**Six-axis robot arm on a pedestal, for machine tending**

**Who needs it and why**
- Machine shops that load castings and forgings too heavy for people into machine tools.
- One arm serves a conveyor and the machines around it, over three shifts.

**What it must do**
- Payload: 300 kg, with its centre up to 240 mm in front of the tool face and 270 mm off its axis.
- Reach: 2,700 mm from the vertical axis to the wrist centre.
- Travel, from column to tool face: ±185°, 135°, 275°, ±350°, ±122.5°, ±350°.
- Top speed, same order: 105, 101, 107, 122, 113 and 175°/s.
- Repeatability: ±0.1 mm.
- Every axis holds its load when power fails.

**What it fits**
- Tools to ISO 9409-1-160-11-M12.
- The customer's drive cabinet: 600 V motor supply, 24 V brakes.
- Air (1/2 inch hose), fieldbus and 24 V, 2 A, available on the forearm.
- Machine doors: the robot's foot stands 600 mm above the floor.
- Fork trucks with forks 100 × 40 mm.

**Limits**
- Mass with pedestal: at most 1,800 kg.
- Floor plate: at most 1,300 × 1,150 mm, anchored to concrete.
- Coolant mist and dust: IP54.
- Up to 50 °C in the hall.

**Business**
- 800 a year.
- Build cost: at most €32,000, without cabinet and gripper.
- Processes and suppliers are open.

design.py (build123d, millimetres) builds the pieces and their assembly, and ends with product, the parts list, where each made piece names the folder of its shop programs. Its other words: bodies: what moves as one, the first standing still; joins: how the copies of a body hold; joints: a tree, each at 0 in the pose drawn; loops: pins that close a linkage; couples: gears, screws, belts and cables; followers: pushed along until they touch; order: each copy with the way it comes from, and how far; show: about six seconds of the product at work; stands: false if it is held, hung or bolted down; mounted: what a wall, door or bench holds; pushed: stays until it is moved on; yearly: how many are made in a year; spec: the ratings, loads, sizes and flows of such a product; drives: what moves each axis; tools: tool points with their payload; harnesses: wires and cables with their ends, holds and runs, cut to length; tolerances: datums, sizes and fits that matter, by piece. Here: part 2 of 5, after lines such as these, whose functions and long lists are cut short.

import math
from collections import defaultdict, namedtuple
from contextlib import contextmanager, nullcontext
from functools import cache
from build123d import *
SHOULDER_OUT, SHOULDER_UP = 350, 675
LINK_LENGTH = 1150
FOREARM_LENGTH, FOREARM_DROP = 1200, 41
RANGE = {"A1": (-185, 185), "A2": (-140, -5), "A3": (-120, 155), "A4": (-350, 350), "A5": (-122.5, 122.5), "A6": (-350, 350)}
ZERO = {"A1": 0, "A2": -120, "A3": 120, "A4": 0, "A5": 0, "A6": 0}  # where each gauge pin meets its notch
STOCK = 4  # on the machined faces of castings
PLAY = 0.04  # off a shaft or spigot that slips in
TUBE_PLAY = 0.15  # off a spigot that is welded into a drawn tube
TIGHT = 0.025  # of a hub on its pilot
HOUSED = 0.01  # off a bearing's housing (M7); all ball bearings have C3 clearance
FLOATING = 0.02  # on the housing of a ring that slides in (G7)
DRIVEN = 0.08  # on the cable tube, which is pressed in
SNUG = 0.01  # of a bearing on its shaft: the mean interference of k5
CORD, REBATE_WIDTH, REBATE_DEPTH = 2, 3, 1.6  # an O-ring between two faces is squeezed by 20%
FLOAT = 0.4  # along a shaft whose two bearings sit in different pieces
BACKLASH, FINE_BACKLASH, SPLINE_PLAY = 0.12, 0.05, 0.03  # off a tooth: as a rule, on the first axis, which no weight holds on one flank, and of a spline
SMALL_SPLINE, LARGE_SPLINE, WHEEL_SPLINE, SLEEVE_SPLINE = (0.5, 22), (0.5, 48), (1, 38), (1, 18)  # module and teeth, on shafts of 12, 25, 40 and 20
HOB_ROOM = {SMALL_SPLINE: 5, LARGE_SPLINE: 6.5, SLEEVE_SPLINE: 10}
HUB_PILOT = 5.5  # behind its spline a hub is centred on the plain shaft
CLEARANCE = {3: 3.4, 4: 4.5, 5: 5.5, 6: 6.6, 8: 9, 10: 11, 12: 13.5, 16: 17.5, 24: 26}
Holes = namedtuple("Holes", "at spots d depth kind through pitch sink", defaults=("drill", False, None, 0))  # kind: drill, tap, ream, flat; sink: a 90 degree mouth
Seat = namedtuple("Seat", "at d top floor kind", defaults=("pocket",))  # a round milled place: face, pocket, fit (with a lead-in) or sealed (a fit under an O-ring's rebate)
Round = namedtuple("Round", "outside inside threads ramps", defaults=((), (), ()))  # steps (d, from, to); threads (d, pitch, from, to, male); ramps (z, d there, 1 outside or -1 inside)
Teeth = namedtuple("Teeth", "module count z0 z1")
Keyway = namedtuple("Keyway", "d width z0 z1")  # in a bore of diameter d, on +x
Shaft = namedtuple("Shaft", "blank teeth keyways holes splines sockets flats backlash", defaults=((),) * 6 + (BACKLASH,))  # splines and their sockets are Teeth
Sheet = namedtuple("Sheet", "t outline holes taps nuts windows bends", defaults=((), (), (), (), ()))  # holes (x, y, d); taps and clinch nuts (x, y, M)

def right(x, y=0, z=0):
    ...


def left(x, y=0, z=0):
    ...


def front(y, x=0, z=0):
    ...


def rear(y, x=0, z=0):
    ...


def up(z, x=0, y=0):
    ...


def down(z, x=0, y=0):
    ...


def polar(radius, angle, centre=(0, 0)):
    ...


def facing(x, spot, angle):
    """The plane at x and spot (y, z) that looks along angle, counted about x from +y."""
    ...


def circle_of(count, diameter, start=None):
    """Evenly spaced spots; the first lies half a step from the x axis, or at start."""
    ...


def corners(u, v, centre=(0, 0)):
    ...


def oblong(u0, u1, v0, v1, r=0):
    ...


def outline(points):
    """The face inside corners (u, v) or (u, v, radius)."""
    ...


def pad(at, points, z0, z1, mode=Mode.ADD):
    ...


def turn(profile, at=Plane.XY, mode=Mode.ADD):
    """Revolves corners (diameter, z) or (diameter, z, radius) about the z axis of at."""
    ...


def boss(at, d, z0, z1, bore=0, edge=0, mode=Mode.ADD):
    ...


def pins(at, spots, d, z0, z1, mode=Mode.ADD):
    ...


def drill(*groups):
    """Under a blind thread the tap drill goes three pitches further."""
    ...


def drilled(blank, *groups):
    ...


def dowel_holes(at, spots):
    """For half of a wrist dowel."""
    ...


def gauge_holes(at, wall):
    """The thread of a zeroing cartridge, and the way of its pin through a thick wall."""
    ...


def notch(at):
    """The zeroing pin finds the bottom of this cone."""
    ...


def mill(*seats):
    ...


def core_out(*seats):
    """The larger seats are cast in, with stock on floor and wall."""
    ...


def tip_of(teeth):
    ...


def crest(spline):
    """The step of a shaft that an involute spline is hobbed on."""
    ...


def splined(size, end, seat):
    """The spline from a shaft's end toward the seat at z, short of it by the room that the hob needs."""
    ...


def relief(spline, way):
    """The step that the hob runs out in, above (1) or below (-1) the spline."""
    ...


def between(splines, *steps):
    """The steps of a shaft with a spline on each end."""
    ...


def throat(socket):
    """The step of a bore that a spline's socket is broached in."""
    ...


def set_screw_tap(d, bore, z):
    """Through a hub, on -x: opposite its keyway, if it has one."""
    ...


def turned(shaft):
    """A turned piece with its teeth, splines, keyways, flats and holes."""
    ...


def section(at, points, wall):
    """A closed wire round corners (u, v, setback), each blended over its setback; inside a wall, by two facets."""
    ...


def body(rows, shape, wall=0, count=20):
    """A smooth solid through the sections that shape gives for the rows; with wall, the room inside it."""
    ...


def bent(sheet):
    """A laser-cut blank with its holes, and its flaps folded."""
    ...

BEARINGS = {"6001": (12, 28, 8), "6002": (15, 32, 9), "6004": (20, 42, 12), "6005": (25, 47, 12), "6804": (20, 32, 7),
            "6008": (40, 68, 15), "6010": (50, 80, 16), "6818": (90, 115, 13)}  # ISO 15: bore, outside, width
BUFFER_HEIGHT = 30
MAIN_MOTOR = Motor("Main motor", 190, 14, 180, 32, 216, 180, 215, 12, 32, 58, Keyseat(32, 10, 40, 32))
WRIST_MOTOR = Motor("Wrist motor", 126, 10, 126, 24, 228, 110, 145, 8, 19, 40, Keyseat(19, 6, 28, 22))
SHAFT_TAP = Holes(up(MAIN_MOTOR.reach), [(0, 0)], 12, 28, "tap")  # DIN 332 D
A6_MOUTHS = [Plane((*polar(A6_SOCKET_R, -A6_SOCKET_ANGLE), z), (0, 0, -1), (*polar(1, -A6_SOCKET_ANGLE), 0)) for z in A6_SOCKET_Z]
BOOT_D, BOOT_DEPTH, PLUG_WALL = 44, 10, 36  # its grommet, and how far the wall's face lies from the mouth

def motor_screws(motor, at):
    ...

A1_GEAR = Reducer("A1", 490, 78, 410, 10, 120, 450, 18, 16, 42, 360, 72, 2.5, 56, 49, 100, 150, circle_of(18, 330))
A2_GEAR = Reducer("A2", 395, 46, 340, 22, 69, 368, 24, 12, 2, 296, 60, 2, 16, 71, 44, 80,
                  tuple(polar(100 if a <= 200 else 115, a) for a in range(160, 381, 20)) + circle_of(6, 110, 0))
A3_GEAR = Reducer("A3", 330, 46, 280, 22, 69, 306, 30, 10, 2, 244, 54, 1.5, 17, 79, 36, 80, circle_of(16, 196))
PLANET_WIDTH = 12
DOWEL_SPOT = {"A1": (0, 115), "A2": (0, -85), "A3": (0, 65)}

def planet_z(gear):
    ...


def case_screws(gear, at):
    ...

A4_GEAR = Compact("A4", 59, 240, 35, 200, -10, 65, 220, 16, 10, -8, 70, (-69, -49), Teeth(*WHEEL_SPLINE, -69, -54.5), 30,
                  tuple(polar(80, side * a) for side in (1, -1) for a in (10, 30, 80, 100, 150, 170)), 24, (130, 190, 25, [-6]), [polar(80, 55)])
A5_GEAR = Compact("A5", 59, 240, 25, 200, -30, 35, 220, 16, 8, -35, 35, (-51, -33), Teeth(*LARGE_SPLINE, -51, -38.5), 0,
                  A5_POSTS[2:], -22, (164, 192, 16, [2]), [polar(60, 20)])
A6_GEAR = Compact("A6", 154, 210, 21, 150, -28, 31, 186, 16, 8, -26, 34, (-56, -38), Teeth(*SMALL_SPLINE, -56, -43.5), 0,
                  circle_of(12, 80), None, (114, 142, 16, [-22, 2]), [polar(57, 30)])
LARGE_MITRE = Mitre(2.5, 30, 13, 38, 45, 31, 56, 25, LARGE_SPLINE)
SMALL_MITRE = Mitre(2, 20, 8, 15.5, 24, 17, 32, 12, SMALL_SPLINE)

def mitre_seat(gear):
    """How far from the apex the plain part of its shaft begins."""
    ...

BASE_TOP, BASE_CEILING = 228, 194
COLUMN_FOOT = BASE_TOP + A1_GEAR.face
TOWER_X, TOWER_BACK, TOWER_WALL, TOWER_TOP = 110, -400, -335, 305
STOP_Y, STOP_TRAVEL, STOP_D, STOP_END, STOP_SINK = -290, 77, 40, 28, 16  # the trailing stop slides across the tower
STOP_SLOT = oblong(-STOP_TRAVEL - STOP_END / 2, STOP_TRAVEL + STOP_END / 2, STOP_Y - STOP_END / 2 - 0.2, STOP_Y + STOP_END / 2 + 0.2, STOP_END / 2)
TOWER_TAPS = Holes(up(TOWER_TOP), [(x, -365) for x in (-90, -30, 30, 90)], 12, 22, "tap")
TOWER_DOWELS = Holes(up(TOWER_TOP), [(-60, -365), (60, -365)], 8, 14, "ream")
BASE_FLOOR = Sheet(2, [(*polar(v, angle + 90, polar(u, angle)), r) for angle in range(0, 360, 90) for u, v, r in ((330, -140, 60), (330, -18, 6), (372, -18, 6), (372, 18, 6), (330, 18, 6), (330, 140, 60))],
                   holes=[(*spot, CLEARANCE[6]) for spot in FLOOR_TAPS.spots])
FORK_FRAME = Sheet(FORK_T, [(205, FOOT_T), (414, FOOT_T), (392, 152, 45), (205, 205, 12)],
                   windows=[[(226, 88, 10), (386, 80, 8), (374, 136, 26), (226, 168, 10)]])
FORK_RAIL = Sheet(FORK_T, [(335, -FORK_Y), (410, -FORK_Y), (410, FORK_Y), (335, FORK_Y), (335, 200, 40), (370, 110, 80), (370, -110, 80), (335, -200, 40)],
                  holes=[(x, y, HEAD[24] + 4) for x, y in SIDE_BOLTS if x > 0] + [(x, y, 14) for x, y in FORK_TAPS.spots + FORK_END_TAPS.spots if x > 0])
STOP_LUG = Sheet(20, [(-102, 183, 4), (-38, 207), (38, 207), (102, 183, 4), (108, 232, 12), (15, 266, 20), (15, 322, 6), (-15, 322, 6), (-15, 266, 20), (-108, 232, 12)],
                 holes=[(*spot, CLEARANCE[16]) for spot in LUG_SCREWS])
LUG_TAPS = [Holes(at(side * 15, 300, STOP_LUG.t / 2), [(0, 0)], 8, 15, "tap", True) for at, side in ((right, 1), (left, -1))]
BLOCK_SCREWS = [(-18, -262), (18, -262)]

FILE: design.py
GAUGE_BLOCK = Sheet(20, oblong(-28, 28, -270, -252, 3), holes=[(*spot, CLEARANCE[6]) for spot in BLOCK_SCREWS])  # its pin looks at the rim of the turning case
A1_GAUGE = Holes(rear(-270, 0, GAUGE_BLOCK.t / 2), [(0, 0)], 8, 18, "tap", True)
STOP_COVER = Sheet(10, oblong(-TOWER_X, TOWER_X, TOWER_BACK + 4, -252, 12), holes=[(*spot, CLEARANCE[12]) for spot in TOWER_TAPS.spots],
                   taps=[(*spot, 6) for spot in BLOCK_SCREWS], windows=[STOP_SLOT])
COVER_DOWELS = Holes(up(STOP_COVER.t), TOWER_DOWELS.spots, 8, STOP_COVER.t, "ream", True)
STOP_HEIGHT = TOWER_TOP - BASE_TOP - 0.3
STOP_PIN = Shaft(Round([(STOP_END, 1 - STOP_SINK, 0), (STOP_D, 0, STOP_HEIGHT), (STOP_END, STOP_HEIGHT, STOP_HEIGHT + STOP_COVER.t)]))


def make_base_floor():
    return bent(BASE_FLOOR)


def make_fork_frame():
    return bent(FORK_FRAME)


def make_fork_rail():
    return bent(FORK_RAIL)


def make_stop_lug():
    return drilled(bent(STOP_LUG), *LUG_TAPS)


def make_stop_cover():
    return drilled(bent(STOP_COVER), COVER_DOWELS)


def make_gauge_block():
    return drilled(bent(GAUGE_BLOCK), A1_GAUGE)


def make_stop_pin():
    return turned(STOP_PIN)


# ================================================================ first axis' gearing, at its height above the foot
A1_MOTOR_Z, COLUMN_FLOOR, GEAR_ROOF = 440, 426, 402
A1_SUN = Teeth(A1_GEAR.module, A1_GEAR.sun, 338, 354)
A1_WHEEL = Teeth(2.5, 104, 378, 398)
A1_TEETH = Teeth(2.5, 26, 40, 64)
A1_MOTOR_Y = -A1_WHEEL.module * (A1_WHEEL.count + A1_TEETH.count) / 2
TUBE_D, TUBE_BORE = 90, 80
TUBE_FOOT, TUBE_GROOVE, TUBE_CORD = BASE_TOP - 12.7, (96, 240, 243.4), 2.5  # it is pressed into the carrier, and its O-ring keeps the oil in
CABLE_TUBE = Shaft(Round([(A1_GEAR.pilot - 1, TUBE_FOOT, BASE_TOP - 5), (A1_GEAR.bore + DRIVEN, BASE_TOP - 5, TUBE_GROOVE[1]), TUBE_GROOVE,
                          (A1_GEAR.bore - 2 * PLAY, TUBE_GROOVE[2], 252), (96, 252, A1_SUN.z0), (TUBE_D + SNUG, A1_SUN.z0, COLUMN_FLOOR)],
                         [(TUBE_BORE, TUBE_FOOT, COLUMN_FLOOR)]))
CENTRE_GEAR = Shaft(Round([(tip_of(A1_SUN), A1_SUN.z0, A1_SUN.z1), (132, A1_SUN.z1, A1_WHEEL.z0), (tip_of(A1_WHEEL), A1_WHEEL.z0, A1_WHEEL.z1)],
                          [(115 - HOUSED, A1_SUN.z0, A1_SUN.z0 + 13), (108, A1_SUN.z0 + 13, A1_WHEEL.z1 - 13), (115 - HOUSED, A1_WHEEL.z1 - 13, A1_WHEEL.z1)]),
                    [A1_SUN, A1_WHEEL], backlash=FINE_BACKLASH)
A1_PINION = Shaft(Round([(50, 8, A1_TEETH.z0), (tip_of(A1_TEETH), A1_TEETH.z0, A1_TEETH.z1)], [(MAIN_MOTOR.shaft, 8, MAIN_MOTOR.reach), (0, MAIN_MOTOR.reach, A1_TEETH.z1)]),
                  [A1_TEETH], keyways=[Keyway(MAIN_MOTOR.shaft, 10, 8, 54)], backlash=FINE_BACKLASH,
                  holes=[Holes(up(A1_TEETH.z1), [(0, 0)], CLEARANCE[12], A1_TEETH.z1 - MAIN_MOTOR.reach, through=True)])  # a screw draws its floor against the shaft's end


def make_tube_bush():
    """A bell mouth for each end of the cable tube, whose end lies on z = 0."""
    with BuildPart() as bush:
        turn([(TUBE_BORE - 3, -12, 0.5), (TUBE_BORE, -12, 0.5), (TUBE_BORE, 0), (TUBE_D + 2, 0), (TUBE_D + 2, 8, 1), (TUBE_BORE - 3, 8, 6)])
    return bush.part


def make_cable_tube():
    return turned(CABLE_TUBE)


def make_centre_gear():
    return turned(CENTRE_GEAR)


def make_a1_pinion():
    return turned(A1_PINION)


# ================================================================ rotating column
SHOULDER = (SHOULDER_OUT, SHOULDER_UP)
CASE_X = 108  # where the cases of the shoulder and elbow reducers sit
LINK_X = CASE_X + A2_GEAR.face
A2_MOTOR_X = -40
PIVOT, PIVOT_X, BALANCER_X = (-450, 606), 227, 253
PIN_D, PIN_DEPTH = 40, 62  # of the counterbalance's pins
TAIL_Y, TAIL_INSIDE, HIP_Z = -500, -445, 470
TAIL_BOSS, TAIL_BOSS_D, TAIL_BOSS_X = (-360, 470), 80, (70, 162)
REAR_STOP_X = (96, 166)
STOP_X, A2_STOP_R = 143, 243
COLUMN_WALL = 17
# z, rear, front, left, right, the tail's left and right, where the flanks turn, front chamfer, the tail's blend
COLUMN_ROWS = [(362, -236, 236, -236, 236, -98, 98, -98, 138, 95), (395, -268, 305, -252, 240, -98, 105, -105, 145, 95),
               (430, -330, 375, -260, 222, -90, 125, -112, 145, 90), (470, -400, 430, -265, 172, -75, 150, -120, 130, 75),
               (520, -460, 476, -265, 160, -52, 156, -120, 115, 55), (580, -487, 510, -258, 160, -32, 157, -115, 105, 35),
               (680, -484, 530, -240, 160, -27, 157, -110, 100, 25), (815, -470, 480, -200, 160, -25, 157, -105, 100, 25)]
COLUMN_SKYLINE = [(-520, 678), (-420, 678, 100), (-290, 664, 500), (-90, 695, 500), (35, 730, 150), (125, 802, 60), (560, 802), (560, 900), (-520, 900)]
COLUMN_SCOOP = [(-18, 900), (-18, 672, 40), (-75, 590, 120), (-150, 540, 250), (-320, 490), (-320, 900)]
EAR_FACE = -RANGE["A2"][0]  # the direction of the link arm at its rear stop
# A curved rib ties the rear stop and the right wall to the gear case, down to the forward stop: its corners (x, radius), start and sweep
CASE_RIB, RIB_START, RIB_SWEEP = [(44, 205), (44, 218), (98, 242), (150, 242), (150, 205)], EAR_FACE - 4, 68
# A ramp on the floor carries the foot ring's thickness up to the gear case: its corners (y, z) and its ends in x
BELLY_RAMP, BELLY_RAMP_X = [(230, COLUMN_FLOOR - 1), (322, COLUMN_FLOOR - 1), (322, 476)], (-30, 100)
# The forward buffer meets this face with its whole end, half a degree beyond the range; 6.4 degrees further its lug would
BUFFER_DROP, STOP_ANGLE = 10, -RANGE["A2"][1] - 0.5
STOP_FACE = [polar(A2_STOP_R + side * 30, STOP_ANGLE - 90, polar(-BUFFER_DROP - BUFFER_HEIGHT, STOP_ANGLE, SHOULDER)) for side in (1, -1)]

A2_FACE, A2_MOTOR_FACE, A1_MOTOR_FACE = right(CASE_X, *SHOULDER), left(A2_MOTOR_X, *SHOULDER), up(A1_MOTOR_Z, 0, A1_MOTOR_Y)
REST_X, HIP_REST = A1_GEAR.d / 2, right(220, -42, 455)  # the casting lies on two cast rests and its flange, until they are milled off
EYE_TAPS = Holes(up(SHOULDER_UP + 220), [(131, 138), (-150, SHOULDER_OUT)], 12, 17, "tap")  # for lifting eyes
COLUMN_SEATS = [
    Seat(down(COLUMN_FOOT), 500, STOCK, 0, "face"), Seat(down(COLUMN_FOOT), A1_GEAR.body, 0, -22, "sealed"),
    Seat(down(GEAR_ROOF), 276, 32, 0), Seat(down(GEAR_ROOF), 110, 0, -12, "fit"), Seat(down(GEAR_ROOF), 94, -12, -46),
    Seat(A1_MOTOR_FACE, 250, 40, 0, "face"), Seat(A1_MOTOR_FACE, MAIN_MOTOR.spigot, 0, -5, "sealed"), Seat(A1_MOTOR_FACE, 78, -5, -80),
    Seat(A2_FACE, 420, 70, 0, "face"), Seat(A2_FACE, A2_GEAR.body, 0, -50, "sealed"), Seat(A2_FACE, 150, -50, -86),
    Seat(A2_FACE, 62, -86, -95, "fit"), Seat(A2_FACE, 50, -95, -108),
    Seat(HIP_REST, 36, REST_X - HIP_REST.origin.X, 0, "face"), Seat(right(PIVOT_X, *PIVOT), 96, REST_X - PIVOT_X, STOCK, "face"),
    Seat(right(PIVOT_X, *PIVOT), 110, STOCK, 0, "face"), Seat(right(PIVOT_X, *PIVOT), PIN_D, 0, -PIN_DEPTH, "fit"),
    Seat(A2_MOTOR_FACE, 270, STOCK, 0, "face"), Seat(A2_MOTOR_FACE, MAIN_MOTOR.spigot, 0, -46, "fit")]
A1_CASE_TAPS, A2_CASE_TAPS = case_screws(A1_GEAR, down(COLUMN_FOOT)), case_screws(A2_GEAR, A2_FACE)
TAIL_TAPS = Holes(rear(TAIL_Y), [(10, 575), (110, 575)], 10, 20, "tap")
HIP_TAPS = Holes(up(HIP_Z), [(200, -60), (200, -32)], 8, 16, "tap")
PIVOT_TAP = Holes(right(PIVOT_X - PIN_DEPTH), [PIVOT], 10, 14, "tap")
HOOD_TAP = Holes(rear(130), [(30, 740)], 10, 17, "tap")
CUFF_TAP = Holes(left(136, -5, 640), [(0, 0)], 10, 15, "tap")
COLUMN_BONDS = [Holes(at, [(0, 0)], 8, 22, "tap", True) for at in (left(139, 45, 695), right(164, 60, 548))]  # for the earth wires to base and link arm
# The filler of A1, which is filled until the oil covers the wheel under it; filler, level plug and drain of A2
COLUMN_OIL = [Holes(up(COLUMN_FLOOR), [(-110, 40)], 16, COLUMN_FLOOR - GEAR_ROOF, "tap", True, 1.5),
              *(Holes(facing(72, polar(220, a, SHOULDER), a), [(0, 0)], 16, 51, "tap", True, 1.5) for a in (90, -15, -60))]
A2_GAUGE_R, A2_GAUGE_ANGLE = 262, 150  # through the rear stop, toward the link arm
COLUMN_GAUGE = gauge_holes(left(96, *polar(A2_GAUGE_R, A2_GAUGE_ANGLE, SHOULDER)), 70)
COLUMN_DRAINS = Holes(down(368), [(-162, -216), (158, -300), (-30, 320), (90, 320)], 8.5, 112, through=True)
COLUMN_CLAMPING = Holes(right(170), [(-350, 600), (-120, 660), polar(285, EAR_FACE + 8, SHOULDER)], 8, 76, through=True)
COLUMN_HOLES = [A1_CASE_TAPS, A2_CASE_TAPS, motor_screws(MAIN_MOTOR, A1_MOTOR_FACE), motor_screws(MAIN_MOTOR, A2_MOTOR_FACE),
                TAIL_TAPS, HIP_TAPS, PIVOT_TAP, HOOD_TAP, CUFF_TAP, EYE_TAPS, *COLUMN_BONDS, *COLUMN_OIL, *COLUMN_GAUGE]


def column_section(z, y0, y1, x0, x1, tail0, tail1, flank, chamfer, blend, wall):
    slope = 1 + max(0, 560 - z) / 130  # the belly slopes, so its wall is wider in plan
    y0, y1, x0, x1 = max(y0 + wall * slope, TAIL_INSIDE if wall else y0), y1 - wall * slope, x0 + wall, x1 - wall
    tail0, tail1 = min(tail0 + wall / 2, -38 if wall else tail0), tail1 - wall
    return section(up(z), [(tail0, y0, blend), (tail1, y0, blend), (x1, flank, 150), (x1, y1 - chamfer, 150), (x1 - chamfer, y1, 150),
                           (x0 + chamfer, y1, 150), (x0, y1 - chamfer, 150), (x0, flank + wall / 2, 150)], wall)


@cache
def column_casting():
    axis = right(0, *SHOULDER)
    room_rows = [(COLUMN_FLOOR, *COLUMN_ROWS[2][1:]), *COLUMN_ROWS[3:-1], (830, *COLUMN_ROWS[-1][1:])]
    with BuildPart() as hood:
        turn([(0, -320), (424, -320), (432, 0), (432, CASE_X), (424, CASE_X + STOCK), (0, CASE_X + STOCK)], axis)
        pad(rear(0), [(-190, 910), (-286, 650, 300), (-286, 440), (-400, 440), (-400, 910)], -700, 0, Mode.SUBTRACT)
        pad(rear(0), [(-236, 580, 30), (10, 580, 30), (10, 850, 30), (-184, 850, 30), (-236, 700, 60)], -SHOULDER_OUT, 0, Mode.SUBTRACT)
    with BuildPart() as casting:
        add(body(COLUMN_ROWS, column_section))
        pad(right(0), COLUMN_SKYLINE, -330, 330, Mode.SUBTRACT)
        pad(rear(0), COLUMN_SCOOP, -600, 600, Mode.SUBTRACT)
        pad(right(CASE_X + STOCK), [(326, 398), (620, 398), (620, 900), (200, 900), (200, 675), (326, 675)], 0, 200, Mode.SUBTRACT)  # the buffer's way
        add(hood.part)
        boss(right(0, *TAIL_BOSS), TAIL_BOSS_D, *TAIL_BOSS_X, edge=10)  # under the tail, with two noses beside it
        pins(right(0), [(-420, 482), (-350, 436)], 30, 15, 50)
        add(Solid.make_loft([column_section(*row, COLUMN_WALL) for row in room_rows], ruled=True) & Solid.make_box(700, 820, 600, up(400, -350, -500)), mode=Mode.SUBTRACT)
        boss(axis, 400, -330, 36, mode=Mode.SUBTRACT)
        turn([(0, A2_MOTOR_X - STOCK), (256, A2_MOTOR_X - STOCK), (262, 30), (278, 38), (420, 38), (420, CASE_X), (0, CASE_X)], axis)  # gear case
        turn([(0, COLUMN_FOOT - STOCK), (A1_GEAR.d, COLUMN_FOOT - STOCK), (A1_GEAR.d, 392, 15), (400, 420), (0, 420)])
        turn([(312, COLUMN_FLOOR + 1), (330, 397, 10), (424, 397, 10), (396, COLUMN_FLOOR + 1)], mode=Mode.SUBTRACT)  # gutter
        pad(right(0), [(232, 400), *STOP_FACE, (326, 600), (126, 600), (178, 478, 150)], 96, 170)  # the forward stop
        pad(right(0), BELLY_RAMP, *BELLY_RAMP_X)
        boss(A1_MOTOR_FACE, 244, -50, STOCK)
        boss(A1_MOTOR_FACE, 164, -24, STOCK, mode=Mode.SUBTRACT)
        turn([(0, 138), (120, 138), (120, 160), (92, 180, 25), (88, PIVOT_X), (86, REST_X), (66, REST_X), (64, PIVOT_X + STOCK), (32, PIVOT_X + STOCK), (30, PIVOT_X - PIN_DEPTH + STOCK),
              (0, PIVOT_X - PIN_DEPTH + STOCK)], right(0, *PIVOT))
        ear = Plane(axis.origin, (0, *polar(1, EAR_FACE)), (1, 0, 0))
        pad(ear, [(205, -19), (315, -19, 35), (300, 60, 40), (205, 85)], *REAR_STOP_X)  # the rear stop
        revolve(facing(0, SHOULDER, RIB_START + 90) * outline(CASE_RIB), Axis(axis.origin, axis.z_dir), RIB_SWEEP)
        pad(rear(TAIL_Y), oblong(-10, 130, 555, 595, 12), -50, 0)
        pad(up(COLUMN_SKYLINE[0][1]), oblong(0, 72, -477, -452, 6), -4, 4)  # the pad on the tail
        pad(up(HIP_Z), oblong(150, 218, -80, -12, 12), -65, 0)
        pins(HOOD_TAP.at, HOOD_TAP.spots, 32, -24, 0)
        boss(CUFF_TAP.at, 40, -14, 0)
        for tap in COLUMN_BONDS:
            boss(tap.at, 26, -10, 0, edge=2)
        boss(HIP_REST, 24, -10, REST_X - HIP_REST.origin.X)
        for spot, height in zip(EYE_TAPS.spots, (40, 14)):
            pins(EYE_TAPS.at, [spot], 38, -height, 0)
        pad(right(120), oblong(-8, 72, 452, 516, 28), 0, 110, Mode.SUBTRACT)  # the harness leaves here
        for port in COLUMN_OIL[1:]:
            boss(port.at, 34, -12, 0, edge=2)
        core_out(*COLUMN_SEATS)
    return casting.part


def make_column():
    casting = column_casting()
    with BuildPart() as column:
        add(casting)
        mill(*COLUMN_SEATS)
        drill(*COLUMN_HOLES, COLUMN_DRAINS, COLUMN_CLAMPING)
    return column.part


def input_pinion(gear, motor_x, stem):
    """A cup for the motor's keyed shaft, a stem, and the reducer's sun; z = 0 is the motor's face.

    A screw through it, on a bonded seal, draws the cup's floor against the shaft's end
    """
    start = CASE_X + planet_z(gear) - motor_x - 1
    teeth = Teeth(gear.module, gear.sun, start, start + PLANET_WIDTH + 2)
    steps = [(45, 6, 68), *stem]
    steps += [(gear.module * (gear.sun - 3), steps[-1][2], start), (tip_of(teeth), teeth.z0, teeth.z1)]
    return Shaft(Round(steps, [(MAIN_MOTOR.shaft, 6, MAIN_MOTOR.reach), (0, MAIN_MOTOR.reach, teeth.z1)]), [teeth], keyways=[Keyway(MAIN_MOTOR.shaft, 10, 6, 54)],
                 holes=[Holes(up(teeth.z1), [(0, 0)], SHAFT_TAP.d + 0.5, teeth.z1 - MAIN_MOTOR.reach, through=True)])


A3_MOTOR_X = -77
A2_PINION = input_pinion(A2_GEAR, A2_MOTOR_X, [])
A3_PINION = input_pinion(A3_GEAR, A3_MOTOR_X, [(30, 68, 126)])


def make_a2_pinion():
    return turned(A2_PINION)


def make_a3_pinion():
    return turned(A3_PINION)

# ================================================================ link arm: z runs from the shoulder to the elbow
LINK_WALL = 15
HUB_D, HUB_X, RECESS_D = 400, 215, 245
CRANK, EAR_X0, EAR_X1, EAR_BOSS, PIN_SEAT_X = 200, 284, 358, 4, 341
EAR_BORE, SHRUNK = 42, 0.07  # the counterbalance's front pin is chilled and shrunk in (u6 in H7)
ELBOW = (0, LINK_LENGTH)
A3_STOP_R, A3_STOP_X, A3_LUG = 219, 125, (248, 275)
RISER_X, RISER_Y = 382, 125
A2_LUG_X = STOP_X - 26  # the end of the buffer lugs
# z, half width, outer face, crease, chamfer
LINK_ROWS = [(-62, 192, 368, 300, 30), (10, 204, 378, 300, 30), (80, 204, 390, 300, 32), (212, 182, 405, 298, 35), (400, 149, 416, 295, 35),
             (520, 137, 416, 293, 35), (680, 129, 408, 290, 35), (900, 136, 376, 280, 35), (1080, 158, 331, 256, 30), (1150, 165, 310, 244, 26),
             (1230, 144, 283, 230, 26), (1280, 102, 260, 221, 26), (1305, 57, 243, 213, 22), (1314, 20, 230, 206, 10)]
LINK_ARCH = [(-230, -90), (-230, 5), (-152, 5, 10), (-122, 72, 50), (30, 94, 300), (140, 66, 80), (200, -70), (200, -90)]
# A wall round the counterbalance's eye ties the ear to the hub and to both shells
EAR_WALL = [(-170, -60), (-116, -60, 12), (-116, 88, 70), (-188, 150), (-192, 60), (-170, 30)]
EYE_POCKET = [(-330, -100, 20), (-156, -100, 12), (-160, -52, 12), (-138, -28, 40), (-138, 45, 30), (-220, 110, 20), (-330, 110, 20)]

LUG_X, LINK_RESTS = 97, [left(LINK_X, y, -50) for y in (130, -130)]  # it lies on its lug and two cast rests, which are milled off
LINK_SEATS = [Seat(at, 30, LINK_X - LUG_X, STOCK, "face") for at in LINK_RESTS]
LINK_SEATS += [seat for z, d in ((0, 326), (LINK_LENGTH, 270)) for seat in
               (Seat(left(LINK_X, 0, z), d, STOCK, 0, "face"), Seat(left(LINK_X, 0, z), A2_GEAR.pilot, 0, -6, "fit"))]
LINK_SEATS += [Seat(right(PIN_SEAT_X, -CRANK), 58, EAR_X1 - PIN_SEAT_X, 0), Seat(right(PIN_SEAT_X, -CRANK), EAR_BORE, 0, EAR_X0 - EAR_BOSS - PIN_SEAT_X - 1, "fit")]
A2_SCREWS, A3_SCREWS = (Holes(right(HUB_X - 2, 0, z), gear.taps, CLEARANCE[16], HUB_X - 2 - LINK_X, through=True) for gear, z in ((A2_GEAR, 0), (A3_GEAR, LINK_LENGTH)))
A2_BUFFERS = [Holes(facing(STOP_X, (A2_STOP_R, -BUFFER_DROP), -90), [(0, 0)], 10, 18, "tap"), Holes(facing(STOP_X, (50, A2_STOP_R + 5), 180), [(0, 0)], 10, 18, "tap")]
RISER_TAPS = Holes(right(RISER_X), [(RISER_Y + 55, 300), (RISER_Y, 895)], 10, 16, "tap")
POST_TAP = Holes(right(HUB_X), [(0, 62)], 10, 17, "tap")
ELBOW_TAPS = Holes(Plane((HUB_X, *ELBOW), (0, *polar(1, -48)), (1, 0, 0)), [(10, -16), (10, 16)], 8, 16, "tap")
LINK_BONDS = Holes(right(HUB_X), [(72, 52), (58, LINK_LENGTH + 22)], 8, 16, "tap")  # for the earth wires to column and forearm
CROWN_TAP = Holes(facing(203, polar(164, 150, ELBOW), 150), [(0, 0)], 8, 14, "tap")  # for extra clamps
LINK_DOWELS = Holes(right(HUB_X), [DOWEL_SPOT["A2"], (0, LINK_LENGTH + DOWEL_SPOT["A3"][1])], 8, HUB_X - LINK_X, "ream", True)
LINK_CLAMPING = Holes(right(HUB_X), [polar(178, 215), polar(178, -25), (0, LINK_LENGTH + 179)], 8, HUB_X - LINK_X + STOCK, through=True)
A3_GAUGE_R, A3_GAUGE_ANGLE = 221, 290  # on the forearm, beside the lug's way
LINK_NOTCHES = [notch(left(LINK_X + 2, *polar(A2_GAUGE_R, A2_GAUGE_ANGLE + 90 + ZERO["A2"]))),
                notch(left(LUG_X, *polar(A3_GAUGE_R, A3_GAUGE_ANGLE + 90 - ZERO["A3"], ELBOW)))]
LINK_HOLES = [*(Holes(ring.at.offset(2), ring.spots, 26, 2, "flat") for ring in (A2_SCREWS, A3_SCREWS)), A2_SCREWS, A3_SCREWS,
              *A2_BUFFERS, RISER_TAPS, POST_TAP, ELBOW_TAPS, LINK_BONDS, CROWN_TAP, *LINK_NOTCHES, LINK_DOWELS]


def link_section(z, half, x1, crease, chamfer, wall):
    x0, x1, half = LINK_X + 2 + wall, x1 - wall, half - wall
    side = [(x0, half - 2, 14), (crease, half, 6), (x1, half - chamfer + wall / 4, 20)]
    return section(up(z), [(x, -y, r) for x, y, r in side] + side[::-1], wall)


@cache
def link_casting():
    with BuildPart() as lug:  # meets the forearm's buffers
        a0, a1 = A3_LUG
        blade = Plane((0, *ELBOW), (1, 0, 0), (0, *polar(1, a0 + 90)))
        revolve(blade * outline([(LUG_X, A3_STOP_R - 27, 22), (190, A3_STOP_R - 27), (190, A3_STOP_R + 27), (LUG_X, A3_STOP_R + 27, 22)]), Axis((0, *ELBOW), (1, 0, 0)), a1 - a0)
    with BuildPart() as ear:  # carries the counterbalance's pin
        pad(right(0), [(-CRANK - 105, -60, 60), (-CRANK + 60, -60, 54), (-CRANK + 60, 160, 14), (-CRANK + 30, 160, 14)], EAR_X0, EAR_X1)
        fillet(ear.faces().sort_by(Axis.X)[-1].edges(), 10)
    with BuildPart() as pocket:
        pad(right(0), EYE_POCKET, HUB_X + 1, EAR_X0 + 1)
        fillet(pocket.edges().filter_by(Axis.X, reverse=True), 8)
    with BuildPart() as casting:
        add(body(LINK_ROWS, link_section, count=36))
        add(body([(-70, *LINK_ROWS[0][1:]), *LINK_ROWS[1:9]], link_section, LINK_WALL, 14), mode=Mode.SUBTRACT)
        pad(right(0), LINK_ARCH, 170, 430, Mode.SUBTRACT)
        pad(right(0), EAR_WALL, HUB_X - 12, EAR_X1 - 12)
        add(pocket.part, mode=Mode.SUBTRACT)
        boss(right(0), HUB_D, LINK_X - STOCK, HUB_X, edge=8)
        pad(right(0), [polar(190, -58), (*polar(240, -45), 16), polar(190, -32)], LINK_X + 4, HUB_X - 8)  # the nose on the hub
        boss(right(0, *ELBOW), 260, LINK_X - STOCK, HUB_X)
        turn([(0, HUB_X), (RECESS_D - 4, HUB_X, 6), (RECESS_D + 6, 380), (0, 380)], right(0, *ELBOW), Mode.SUBTRACT)
        pad(right(0, *ELBOW), [(-56, -100), (-32, -146, 14), (32, -146, 14), (56, -100)], 300, 380, Mode.SUBTRACT)  # a notch for the harness
        add([lug.part, ear.part])
        for at in LINK_RESTS:
            boss(at, 20, 0, LINK_X - LUG_X)
        boss(left(EAR_X0, -CRANK), 66, 0, EAR_BOSS)
        boss(right(EAR_X1, -CRANK), 66, -1, 40, mode=Mode.SUBTRACT)
        pad(right(0), [(214, -BUFFER_DROP), (272, -BUFFER_DROP, 6), (268, 35, 50), (214, 95)], A2_LUG_X, LINK_X + 4)  # buffer lugs
        pad(right(0), [(190, -BUFFER_DROP), (272, -BUFFER_DROP, 6), (268, 35, 50), (190, 122)], LINK_X + 4, HUB_X - 4)
        pad(right(0), [(50, A2_STOP_R - 24, 4), (110, A2_STOP_R - 24, 10), (95, A2_STOP_R + 34, 20), (50, A2_STOP_R + 34, 4)], A2_LUG_X, LINK_X + 10)
        pad(right(0, *ELBOW), [(36, 150), (0, 240, 24), (-36, 150)], 192, 208)  # the nose on the crown
        for y, z in RISER_TAPS.spots:
            pad(up(z), [(RISER_X, y + 20, 4), (RISER_X - 25, y + 20, 20), (RISER_X - 85, min(y, 160)), (RISER_X - 30, y - 42), (RISER_X, y - 46, 3)], -19, 19)
    return casting.part


def make_link_arm():
    casting = link_casting()
    with BuildPart() as link:
        add(casting)
        mill(*LINK_SEATS)
        drill(*LINK_HOLES, LINK_CLAMPING)
    return link.part


# ================================================================ forearm: y runs from the elbow to the wrist
FOREARM_WALL = 11
FOREARM_BACK, GEARBOX_BACK, FOREARM_NOSE, NOSE_BORE = -201, 735, 769, 198
SHAFT_OFFSET = 84  # of the two rear motors, above and below the wrist's axis
DECK_Z, SHELF_X = 100, -112
SHELF_BOSS, SHELF_FLOOR = 55, 24  # under the interface plate; the taller boss is cored from inside
# y, left, right, bottom, top, half width of the flats below and above, blend of their edges
FOREARM_ROWS = [(FOREARM_BACK - STOCK, -73, 75, -210, 154, 72, 10), (-60, -70, 72, -202, 165, 64, 10), (60, -69, 72, -194, 161, 60, 10),
                (230, -74, 87, -180, 120, 57, 10), (340, -88, 112, -171, 98, 56, 12), (470, -106, 120, -163, 83, 54, 20),
                (600, -117, 120, -160, 78, 51, 40), (700, -120, 120, -161, 79, 50, 50), (FOREARM_NOSE + STOCK, -120, 120, -161, 79, 50, 50)]

A3_FACE, A3_MOTOR_FACE, NOSE_FACE = right(CASE_X), left(A3_MOTOR_X), front(FOREARM_NOSE, 0, -FOREARM_DROP)
REAR_FACES = {axis: rear(FOREARM_BACK, 0, side * SHAFT_OFFSET - FOREARM_DROP) for axis, side in (("A4", 1), ("A5", -1))}
FOREARM_BACK_FACE = oblong(-80, 80, -215, 185)
FOREARM_RESTS, FOREARM_REST = [left(A3_MOTOR_X, 0, z) for z in (106, -106)], A3_MOTOR_X - FOREARM_ROWS[-1][1]  # cast on, and milled off
FOREARM_SEATS = [
    Seat(A3_FACE, 340, STOCK, 0, "face"), Seat(A3_FACE, A3_GEAR.body, 0, -50, "sealed"), Seat(A3_FACE, 47, -50, -67, "fit"), Seat(A3_FACE, 36, -67, -72),
    *(Seat(at, 30, FOREARM_REST, STOCK, "face") for at in FOREARM_RESTS), Seat(A3_MOTOR_FACE, 260, STOCK, 0, "face"), Seat(A3_MOTOR_FACE, MAIN_MOTOR.spigot, 0, -38, "fit"),
    Seat(NOSE_FACE, 250, STOCK, 0, "face"), Seat(NOSE_FACE, NOSE_BORE, 0, -42, "fit"),
    *(Seat(at, WRIST_MOTOR.spigot, 0, -30, "fit") for at in REAR_FACES.values())]
A3_CASE_TAPS, NOSE_TAPS = case_screws(A3_GEAR, A3_FACE), case_screws(A4_GEAR, NOSE_FACE)
# The buffers' faces lie half a degree beyond where the link arm's lug stands at the two ends of the range
A3_STOPS = [(A3_LUG[1] + RANGE["A3"][1] - 90 + 0.5, -90), (A3_LUG[0] + RANGE["A3"][0] - 90 - 0.5, 90)]
A3_BUFFERS = [Holes(facing(A3_STOP_X, polar(A3_STOP_R, a), a + way).offset(-BUFFER_HEIGHT), [(0, 0)], 10, 18, "tap") for a, way in A3_STOPS]
FOREARM_OIL = [Holes(facing(88, polar(167, a), a), [(0, 0)], 16, 28, "tap", True, 1.5) for a in (252, 96)]
FOREARM_GAUGE = gauge_holes(left(52, *polar(A3_GAUGE_R, A3_GAUGE_ANGLE)), 30)
WRIST_DOWELS = circle_of(2, A4_GEAR.circle, 0)
NOSE_DOWEL = dowel_holes(NOSE_FACE, WRIST_DOWELS[:1])
DECK_RELIEF = Holes(up(DECK_Z), [(0, 450)], 11, 5)  # under a clamp's stud
DECK_TAPS = Holes(up(DECK_Z), corners(25, 35, DECK_RELIEF.spots[0]), 8, 17, "tap")
LOAD_TAPS = [Holes(up(176), [(-40, -172), (40, -172)], 10, 18, "tap"), Holes(up(164), [(-35, 210), (35, 210)], 10, 18, "tap")]
SHELF_TAPS = Holes(left(SHELF_X), [(175, 28), (400, 28)], 8, 16, "tap")
CREST_TAP = Holes(up(170), [(-35, 40)], 10, 20, "tap", True)
FOREARM_BOND = Holes(up(170), [(10, -20)], 8, 18, "tap", True)  # for the earth wire
LEAD_TAP = Holes(up(122), [(-28, 283)], 10, 14, "tap")
PLUG_HOLES = [Holes(Plane(front(GEARBOX_BACK, 0, -FOREARM_DROP).location * mouth.location).offset(PLUG_WALL), [(0, 0)], BOOT_D, 28, through=True)
              for mouth in A6_MOUTHS]
FOREARM_CLAMPING = Holes(right(58), [(-187, 166), (222, 150), (450, 92.5)], 8.5, 114, through=True)
FOREARM_HOLES = [A3_CASE_TAPS, NOSE_TAPS, motor_screws(MAIN_MOTOR, A3_MOTOR_FACE), *(motor_screws(WRIST_MOTOR, at) for at in REAR_FACES.values()),
                 *A3_BUFFERS, *FOREARM_OIL, *FOREARM_GAUGE, DECK_TAPS, DECK_RELIEF, *LOAD_TAPS, SHELF_TAPS, CREST_TAP, FOREARM_BOND, LEAD_TAP]


def forearm_section(y, x0, x1, z0, z1, flat, blend, wall):
    x0, x1, z0, z1 = x0 + wall, x1 - wall, z0 + wall, z1 - wall
    flat, waist = flat - wall * (1.1 - blend / 75), 50 - 0.4 * wall
    low, high = -FOREARM_DROP - waist, -FOREARM_DROP + waist
    return section(rear(y), [(-flat, z0, blend), (flat, z0, blend), (x1, low, 60), (x1, high, 60), (flat, z1, blend), (-flat, z1, blend), (x0, high, 60), (x0, low, 60)], wall)


@cache
def forearm_casting():
    room_rows = [(FOREARM_BACK + 24, *FOREARM_ROWS[0][1:]), *FOREARM_ROWS[1:-1], (FOREARM_NOSE - 36, *FOREARM_ROWS[-1][1:])]
    low, high = ([tuple(seat.at.from_local_coords((0, v)))[1:] for v in (-28, 28)] for seat in A3_BUFFERS)
    shelves = [left(SHELF_X, u, -v) for u, v in SHELF_TAPS.spots]
    with BuildPart() as casting:
        add(body(FOREARM_ROWS, forearm_section))
        pad(up(176), oblong(-55, 55, FOREARM_BACK + 4, -148, 8), -40, 0)  # pads for extra loads
        pad(up(164), oblong(-52, 52, 188, 232, 8), -60, 0)
        pad(up(DECK_Z), oblong(-40, 40, 400, 500, 10), -40, 0)
        pins(LEAD_TAP.at, LEAD_TAP.spots, 34, -22, 0)
        for hole in PLUG_HOLES:
            boss(hole.at, BOOT_D + 12, -15, 0, edge=2)
        for at in shelves:
            turn([(0, -SHELF_BOSS), (70, -SHELF_BOSS), (36, 0, 3), (0, 0)], at)
        pins(CREST_TAP.at, CREST_TAP.spots, 36, -22, 0)
        pins(FOREARM_BOND.at, FOREARM_BOND.spots, 24, -12, 0)
        add(body(room_rows, forearm_section, FOREARM_WALL, 14), mode=Mode.SUBTRACT)
        turn([(0, -SHELF_BOSS), (48, -SHELF_BOSS), (29, -SHELF_FLOOR, 6), (0, -SHELF_FLOOR)], shelves[0], Mode.SUBTRACT)
        turn([(0, 37), (300, 37), (A3_GEAR.d, 52), (A3_GEAR.d, CASE_X + STOCK), (0, CASE_X + STOCK)], right(0))
        boss(A3_MOTOR_FACE, 250, -32, STOCK)
        for at in FOREARM_RESTS:
            boss(at, 20, 0, FOREARM_REST)
        pad(right(0), [(*spot, 4) for spot in low + high], 50, A3_STOP_X + 27)  # the rib between the buffers
        pad(right(0), [(20, -175), (58, -220, 20), (100, -220, 8), (100, -165)], 52, 82)  # the zeroing boss
        for port in FOREARM_OIL:
            boss(port.at, 30, -12, 0, edge=1)
        core_out(*FOREARM_SEATS)
        drill(*PLUG_HOLES)  # cored
    return casting.part


def make_forearm():
    casting = forearm_casting()
    with BuildPart() as forearm:
        add(casting)
        pad(rear(FOREARM_BACK), FOREARM_BACK_FACE, 0, STOCK + 1, Mode.SUBTRACT)
        mill(*FOREARM_SEATS)
        drill(*FOREARM_HOLES, NOSE_DOWEL, FOREARM_CLAMPING)
    return forearm.part


# ================================================================ wrist gearbox: z is the distance from the elbow along the wrist's axis
WRIST_D, WRIST_PILOT = 240, 50
GEARBOX_FLOOR, GEARBOX_JOINT, A4_SEAT = 793, 852, 895
GEARBOX_BORE = 190
SHAFT_SPOTS = {"A4": (0, -SHAFT_OFFSET), "A5": (0, SHAFT_OFFSET)}
WRIST_BOLTS = circle_of(A4_GEAR.screws, A4_GEAR.circle)
UNIT_SCREWS = Holes(up(GEARBOX_JOINT), circle_of(4, A4_GEAR.circle), 8, 16, "tap")  # keep the wrist together on the bench
GEARBOX_OIL = [Holes(at(WRIST_D / 2, 0, 820), [(0, 0)], 16, wall, "tap", True, 1.5) for at, wall in ((right, 26), (front, 15))]  # level and drain
PLATE_DOWELS = dowel_holes(down(GEARBOX_JOINT), WRIST_DOWELS)
GEARBOX = Shaft(Round([(NOSE_BORE - PLAY, GEARBOX_BACK, FOREARM_NOSE), (WRIST_D, FOREARM_NOSE, GEARBOX_JOINT)],
                      [(WRIST_MOTOR.spigot + 2 * REBATE_WIDTH, GEARBOX_BACK, GEARBOX_BACK + REBATE_DEPTH), (WRIST_MOTOR.spigot, GEARBOX_BACK + REBATE_DEPTH, 765),
                       (58, 765, GEARBOX_FLOOR - 15), (68 - HOUSED, GEARBOX_FLOOR - 15, GEARBOX_FLOOR), (GEARBOX_BORE, GEARBOX_FLOOR, GEARBOX_JOINT)]),
                holes=[Holes(up(GEARBOX_JOINT), WRIST_BOLTS, CLEARANCE[10], GEARBOX_JOINT - FOREARM_NOSE, through=True), UNIT_SCREWS,
                       Holes(down(GEARBOX_BACK), SHAFT_SPOTS.values(), 22, 39, through=True), motor_screws(WRIST_MOTOR, down(GEARBOX_BACK)), *GEARBOX_OIL,
                       dowel_holes(up(GEARBOX_JOINT), WRIST_DOWELS), dowel_holes(down(FOREARM_NOSE), NOSE_DOWEL.spots)])
GEARBOX_SEATS = [seat for spot in SHAFT_SPOTS.values() for at in [up(GEARBOX_FLOOR, *spot)] for seat in
                 (Seat(at, 46, GEARBOX_JOINT - GEARBOX_FLOOR, 0), Seat(at, 42 - HOUSED, 0, -12, "fit"), Seat(at, 35, -12, -20, "fit"))]
BEARING_PLATE = Shaft(Round([(GEARBOX_BORE - 2 * PLAY, GEARBOX_JOINT - 3, GEARBOX_JOINT), (WRIST_D, GEARBOX_JOINT, A4_SEAT)],
                            [(100, GEARBOX_JOINT - 3, A4_SEAT - 12), (A4_GEAR.body, A4_SEAT - 12, A4_SEAT - REBATE_DEPTH),
                             (A4_GEAR.body + 2 * REBATE_WIDTH, A4_SEAT - REBATE_DEPTH, A4_SEAT)]),
                      holes=[Holes(up(A4_SEAT), WRIST_BOLTS, CLEARANCE[10], A4_SEAT - GEARBOX_JOINT, through=True),
                             Holes(up(A4_SEAT), UNIT_SCREWS.spots, CLEARANCE[8], A4_SEAT - GEARBOX_JOINT, through=True)])
PLATE_SEATS = [seat for spot in SHAFT_SPOTS.values() for at in [down(GEARBOX_JOINT, *spot)] for seat in
               (Seat(at, 46, 3, 0), Seat(at, 32 + FLOATING, 0, -9, "fit"), Seat(at, 26, -9, -11))]


def make_wrist_gearbox():
    blank = turned(GEARBOX)
    with BuildPart() as gearbox:
        add(blank)
        mill(*GEARBOX_SEATS)
    return gearbox.part


def make_bearing_plate():
    blank = turned(BEARING_PLATE)
    with BuildPart() as plate:
        add(blank)
        mill(*PLATE_SEATS)
        drill(PLATE_DOWELS)
    return plate.part


# Shafts and gears from the three motors to the wrist's centre
WHEEL_TEETH, PINION_TEETH = 66, 18
WHEELS = {"A4": Teeth(2, WHEEL_TEETH, 830, 846), "A5": Teeth(2, WHEEL_TEETH, 802, 824)}
PINION_END, SLEEVE_LENGTH = 696, 68
SLEEVE_Z = (FOREARM_BACK + 7, PINION_END - 35)  # where the keyed and the splined sleeve begin
SHAFT_D, SHAFT_WALL, SLEEVE_SPIGOT = 32, 2, 15
SHAFT_BORE, SHAFT_Z = SHAFT_D - 2 * SHAFT_WALL, (SLEEVE_Z[0] + SLEEVE_LENGTH - SLEEVE_SPIGOT, SLEEVE_Z[1] + SLEEVE_SPIGOT)
THRUST_STACK = {"Thrust washer": 1, "Thrust cage": 2, "Thrust race": 2.75}  # a needle thrust bearing between the tube's end and the sixth axis' mitre gear
TUBE_START, TUBE_END = WHEELS["A5"].z0, FOREARM_LENGTH - SMALL_MITRE.back - sum(THRUST_STACK.values())
CLIP_GROOVE = (11.5, TUBE_START - 3.2, TUBE_START - 2.1)  # a circlip and a bronze washer keep the shaft from sliding into mesh
PINION_SPLINE = Teeth(*SLEEVE_SPLINE, PINION_END, PINION_END + 35)
TUBE_SEATS, A6_SEATS = (WHEELS["A5"].z1 - HUB_PILOT + 0.5, FOREARM_LENGTH - mitre_seat(LARGE_MITRE)), (796, FOREARM_LENGTH - mitre_seat(SMALL_MITRE))
TUBE_SPLINES = [splined(LARGE_SPLINE, *ends) for ends in zip((TUBE_START, TUBE_END), TUBE_SEATS)]
A6_SPLINES = [splined(SMALL_SPLINE, *ends) for ends in zip((777, FOREARM_LENGTH - SMALL_MITRE.web), A6_SEATS)]
A4_SOCKET, A5_SOCKET = (Teeth(*size, wheel.z0, wheel.z1 - HUB_PILOT) for size, wheel in zip((WHEEL_SPLINE, LARGE_SPLINE), WHEELS.values()))
SLEEVE_SOCKET, COUPLING_SOCKET = Teeth(*SLEEVE_SPLINE, 0, SLEEVE_LENGTH), Teeth(*SMALL_SPLINE, 41, 56)
# The greased front sleeve finds the pinion by its cone, and slides and rocks on it
SPLINE_SLEEVE = Shaft(Round([(SHAFT_BORE - TUBE_PLAY, 0, SLEEVE_SPIGOT), (SHAFT_D, SLEEVE_SPIGOT, SLEEVE_LENGTH)]), sockets=[SLEEVE_SOCKET],
                      holes=[Holes(at, [(0, 0)], throat(SLEEVE_SOCKET)[0], SLEEVE_LENGTH / 2, through=True, sink=cone) for at, cone in ((down(0), 19), (up(SLEEVE_LENGTH), 29))])
SLEEVE = Shaft(Round([(SHAFT_D, 0, SLEEVE_LENGTH - SLEEVE_SPIGOT), (SHAFT_BORE - TUBE_PLAY, SLEEVE_LENGTH - SLEEVE_SPIGOT, SLEEVE_LENGTH)], [(19, 0, SLEEVE_LENGTH)]),
               keyways=[Keyway(19, 6, 0, SLEEVE_LENGTH)], holes=[set_screw_tap(SHAFT_D, 19, SLEEVE_LENGTH / 4)])
A4_WHEEL = Shaft(Round([(tip_of(WHEELS["A4"]), 830, 846)], [throat(A4_SOCKET), (40 - TIGHT, A4_SOCKET.z1, 846)]), [WHEELS["A4"]], sockets=[A4_SOCKET])
A5_WHEEL = Shaft(Round([(40 + SNUG, GEARBOX_FLOOR - 15, GEARBOX_FLOOR), (47, GEARBOX_FLOOR, TUBE_START), (tip_of(WHEELS["A5"]), TUBE_START, 824)],
                       [(32, GEARBOX_FLOOR - 15, TUBE_START), throat(A5_SOCKET), (25, A5_SOCKET.z1, 824)]), [WHEELS["A5"]], sockets=[A5_SOCKET])
TUBE_SHOULDER = FOREARM_LENGTH - LARGE_MITRE.back - BEARINGS["6005"][2]
# Seals on the tube and in it, behind its needle bearings, part the oil of the gearbox from that of the neck
A5_TUBE_D, TUBE_RAMP, TUBE_SOCKET = 28, 830, 14
A5_TUBE = Shaft(Round(between(TUBE_SPLINES, (25 - PLAY, TUBE_SEATS[0], TUBE_RAMP), (A5_TUBE_D, TUBE_RAMP, TUBE_SHOULDER), (25 + SNUG, TUBE_SHOULDER, TUBE_SEATS[1])),
                      [(16, TUBE_START, TUBE_START + TUBE_SOCKET), (14, TUBE_START + TUBE_SOCKET, TUBE_END - TUBE_SOCKET), (16, TUBE_END - TUBE_SOCKET, TUBE_END)],
                      ramps=[(TUBE_RAMP, 25 - PLAY, 1), (TUBE_SHOULDER, A5_TUBE_D - 1, 1)]), splines=TUBE_SPLINES)
A6_SHAFT = Shaft(Round(between(A6_SPLINES, (12, A6_SEATS[0], CLIP_GROOVE[1]), CLIP_GROOVE, (12, CLIP_GROOVE[2], A6_SEATS[1]))), splines=A6_SPLINES)
A6_COUPLING = Shaft(Round([(32, 4, 40), (30, 40, COUPLING_SOCKET.z1)], [(19, 4, COUPLING_SOCKET.z0), throat(COUPLING_SOCKET)]), keyways=[Keyway(19, 6, 4, COUPLING_SOCKET.z0)],
                    holes=[set_screw_tap(32, 19, 22)], sockets=[COUPLING_SOCKET])


def wrist_pinion(axis):
    teeth = Teeth(2, PINION_TEETH, WHEELS[axis].z0 - 1, WHEELS[axis].z1 + 1)
    return Shaft(Round([crest(PINION_SPLINE), relief(PINION_SPLINE, 1), (20 + SNUG, PINION_SPLINE.z1 + HOB_ROOM[SLEEVE_SPLINE], GEARBOX_FLOOR), (26, GEARBOX_FLOOR, teeth.z0),
                        (tip_of(teeth), teeth.z0, teeth.z1), (20, teeth.z1, GEARBOX_JOINT - FLOAT), (15 + SNUG, GEARBOX_JOINT - FLOAT, GEARBOX_JOINT + 9)]), [teeth], splines=[PINION_SPLINE])


A4_PINION, A5_PINION = wrist_pinion("A4"), wrist_pinion("A5")


def make_sleeve():
    return turned(SLEEVE)


def make_spline_sleeve():
    return turned(SPLINE_SLEEVE)


def make_connecting_shaft():
    """A drawn tube, which whirls well above the motor's top speed; a sleeve is welded into each end."""
    with BuildPart() as shaft:
        boss(Plane.XY, SHAFT_D, *SHAFT_Z, SHAFT_BORE)
    return shaft.part


def make_a4_pinion():
    return turned(A4_PINION)


def make_a5_pinion():
    return turned(A5_PINION)


def make_a4_wheel():
    return turned(A4_WHEEL)


def make_a5_wheel():
    return turned(A5_WHEEL)


def make_a5_tube():
    return turned(A5_TUBE)


def make_a6_shaft():
    return turned(A6_SHAFT)


def make_a6_coupling():
    return turned(A6_COUPLING)


# ================================================================ wrist neck and swing housing, about the wrist's centre
NECK_BACK = A4_SEAT + A4_GEAR.out1 - FOREARM_LENGTH
NECK_FLANGE, NECK_HEAD, NECK_X, NECK_BORE, NECK_MOUTH = 19, 146, 54, 82, 58
NECK_ROWS = [(NECK_BACK + 15, 66, 66, 62), (-190, 60, 61, 50), (-140, 53, 53, 32), (-90, 50, 49, 22), (-30, 50, 52, 18)]  # y, half width, half height, blend
NECK_SEALS = [Seat(rear(NECK_BACK), WRIST_PILOT, 0, -16, "sealed"), Seat(front(0), 40, -LARGE_MITRE.back - 12, -77, "fit")]  # keep its hollow dry
NECK_SEATS = [Seat(rear(NECK_BACK), 220, STOCK, 0, "face"), NECK_SEALS[0], Seat(rear(NECK_BACK), 45, NECK_SEALS[0].floor, -24),
              Seat(left(-NECK_X), 156, STOCK, 0, "face"), Seat(left(-NECK_X), NECK_BORE, 0, -50, "sealed"),
              Seat(right(NECK_X), 156, STOCK, 0, "face"), Seat(right(NECK_X), 50, 0, -30, "fit"),
              Seat(front(0), NECK_BORE + 3, 75, NECK_MOUTH - 10), Seat(front(0), NECK_BORE - 1, NECK_MOUTH - 10, -42.5),
              Seat(front(0), 47 - HOUSED, -42.5, -LARGE_MITRE.back - 12, "fit"), NECK_SEALS[1], Seat(front(0), 35, NECK_SEALS[1].floor, -82)]
NECK_SCREWS = Holes(front(NECK_BACK + NECK_FLANGE), A4_GEAR.taps, CLEARANCE[10], NECK_FLANGE, through=True)
NECK_TAPS = Holes(left(-NECK_X), A5_GEAR.taps, 10, 19, "tap")
A5_BUFFERS = [Holes(at(side * 60, 0, -160), [(0, 0)], 6, 10, "tap") for at, side in ((up, 1), (down, -1))]  # the swing housing meets them just beyond the range
NECK_OIL = [Holes(at(side * NECK_HEAD / 2), [(0, 0)], 10, 34, "tap", True, 1) for at, side in ((up, 1), (down, -1))]  # filler and drain
NECK_DRAIN = Holes(down(-67, 0, -196), [(0, 0)], 10, 24, "tap", True, 1)  # of the hollow, should a seal leak
A4_GAUGE_X, A4_GAUGE_Z = polar(95, 112.5)  # in an ear of the flange, toward the end of the reducer's case
A4_GAUGE = Holes(front(NECK_BACK + NECK_FLANGE, A4_GAUGE_X, A4_GAUGE_Z), [(0, 0)], 8, NECK_FLANGE, "tap", True)
A5_GAUGE_Y = -132  # in an ear of the swing housing, toward the neck's side
A4_NOTCH, A5_NOTCH = notch(up(A4_GEAR.z1, A4_GAUGE_X, -A4_GAUGE_Z)), notch(left(-NECK_X, A5_GAUGE_Y))
NECK_DOWELS = [dowel_holes(rear(NECK_BACK), [(u, -v) for u, v in A4_GEAR.dowels]), dowel_holes(left(-NECK_X), A5_GEAR.dowels)]
NECK_HOLES = [NECK_SCREWS._replace(at=rear(NECK_BACK)), A4_GAUGE._replace(at=rear(NECK_BACK, A4_GAUGE_X, A4_GAUGE_Z)), NECK_TAPS, *NECK_DOWELS, *A5_BUFFERS, *NECK_OIL, NECK_DRAIN]


def neck_section(y, u, v, blend, wall):
    return section(rear(y), [(*spot, blend) for spot in corners(u - wall, v - wall)], wall)


@cache
def neck_casting():
    with BuildPart() as casting:
        add(body(NECK_ROWS, neck_section, count=10))
        for seat in A5_BUFFERS:
            boss(seat.at, 26, -10, 0, edge=2)
        boss(NECK_DRAIN.at, 22, -10, 0, edge=2)
        boss(front(NECK_BACK), 190, -STOCK, NECK_FLANGE, edge=4)
        boss(A4_GAUGE.at, 24, -NECK_FLANGE - STOCK, 0)
        boss(A5_NOTCH.at, 18, -6, 0)
        turn([(0, -NECK_X - STOCK), (NECK_HEAD, -NECK_X - STOCK, 3), (NECK_HEAD, NECK_X + STOCK, 3), (0, NECK_X + STOCK)], right(0))
        turn([(0, NECK_BACK - 10), (42, NECK_BACK - 10), (42, NECK_BACK + 22), (96, NECK_BACK + 22, 10), (70, -80, 10), (32, -80), (32, 0), (0, 0)], front(0), Mode.SUBTRACT)
        core_out(*NECK_SEATS)
    return casting.part


def make_wrist_neck():
    casting = neck_casting()
    with BuildPart() as neck:
        add(casting)
        mill(*NECK_SEATS)
        drill(*NECK_HOLES, A5_NOTCH)
    return neck.part


def make_sealing_cap():
    with BuildPart() as cap:
        boss(Plane.XY, NECK_BORE + 3, 0, 10, edge=1)
        boss(Plane.XY, NECK_BORE - 3, 0, 7, mode=Mode.SUBTRACT)
    return cap.part


A5_SEAT, A6_SEAT = -89, 178
FORK_GAP, FORK_FLOOR, CHEEK_FLOOR, CHEEK_X, COVER_T = 58, 77, 84, 106, 11
SPUR, IDLER = Teeth(2, 21, 87, 101), Teeth(2, 33, 87, 101)  # two like gears and an idler, under 10 m/s at full speed
IDLER_Y = SPUR.count + IDLER.count
CROSS_Y = 2 * IDLER_Y
COVER_OUTLINE = [(-88, -104, 86), (170, -58, 54), (170, 58, 54), (-88, 104, 86)]
COVER_SPOTS = [(y, side * z) for y, z in ((-66, 40), (6, 77), (81, 64), (154, 36)) for side in (1, -1)]
COVER_TAPS = Holes(right(CHEEK_X), COVER_SPOTS, 6, 12, "tap")
A5_CASE_TAPS = Holes(left(A5_SEAT), circle_of(A5_GEAR.screws, A5_GEAR.circle), 8, 17, "tap")
A6_CASE_TAPS = Holes(front(A6_SEAT), circle_of(A6_GEAR.screws, A6_GEAR.circle), 8, 16, "tap")
A5_GAUGE = Holes(left(-79, A5_GAUGE_Y), [(0, 0)], 8, 79 - FORK_GAP, "tap", True)

A6_GAUGE_Y, HOLDER_X = 229, -106  # a holder carries the last cartridge over the tool flange's rim
HOLDER_TAPS = Holes(left(HOLDER_X), [(164, -7), (164, 7)], 6, 12, "tap")
GAUGE_HOLDER = Sheet(20, [(154, -15, 4), (180, -15, 20), (238, -9, 6), (238, 9, 6), (180, 15, 20), (154, 15, 4)],
                     holes=[(*spot, CLEARANCE[6]) for spot in HOLDER_TAPS.spots], taps=[(A6_GAUGE_Y, 0, 8)])
IDLER_HOLE = Holes(right(CHEEK_FLOOR), [(IDLER_Y, 0)], 14, 18, "ream")
# Filler and drain of the spur gears' pocket, and of the last mitre gears' room
SWING_OIL = [Holes(facing(x, (y, side * z), side * angle), [(0, 0)], 10, wall, "tap", True, 1) for x, y, z, angle, wall in ((95, 35, 82.1, 80, 27), (0, 124, 78.4, 135.7, 18)) for side in (1, -1)]
KEEPER_TAPS = Holes(right(CHEEK_FLOOR, CROSS_Y), circle_of(2, 76), 6, 12, "tap")
SWING_SEATS = [Seat(left(A5_SEAT), 250, 20, 0, "face"), Seat(left(A5_SEAT), A5_GEAR.body, 0, -31, "fit"),
               Seat(right(CHEEK_X, 40), 290, STOCK, 0, "face"),
               *(Seat(right(CHEEK_FLOOR, y), d, CHEEK_X - CHEEK_FLOOR, 0) for y, d in ((0, 128), (CROSS_Y, 96), (IDLER_Y, 96))),
               Seat(right(CHEEK_FLOOR), 80 - HOUSED, 0, -19, "fit"), Seat(right(CHEEK_FLOOR), 72, -19, -32, "fit"),
               Seat(right(CHEEK_FLOOR, CROSS_Y), 55.5, 0, NECK_X - CHEEK_FLOOR), Seat(right(NECK_X, CROSS_Y), 50, 0, -44, "fit"),
               Seat(front(A6_SEAT), 230, STOCK, 0, "face"), Seat(front(A6_SEAT), A6_GEAR.body, 0, -30, "sealed")]
SWING_CLAMPING = Holes(left(A5_SEAT - STOCK), [(112, 80), (112, -80), polar(110, 135), polar(110, 225)], 6, 36, through=True)
SWING_HOLES = [A5_CASE_TAPS, A6_CASE_TAPS, COVER_TAPS, A5_GAUGE, HOLDER_TAPS, IDLER_HOLE, KEEPER_TAPS, *SWING_OIL]
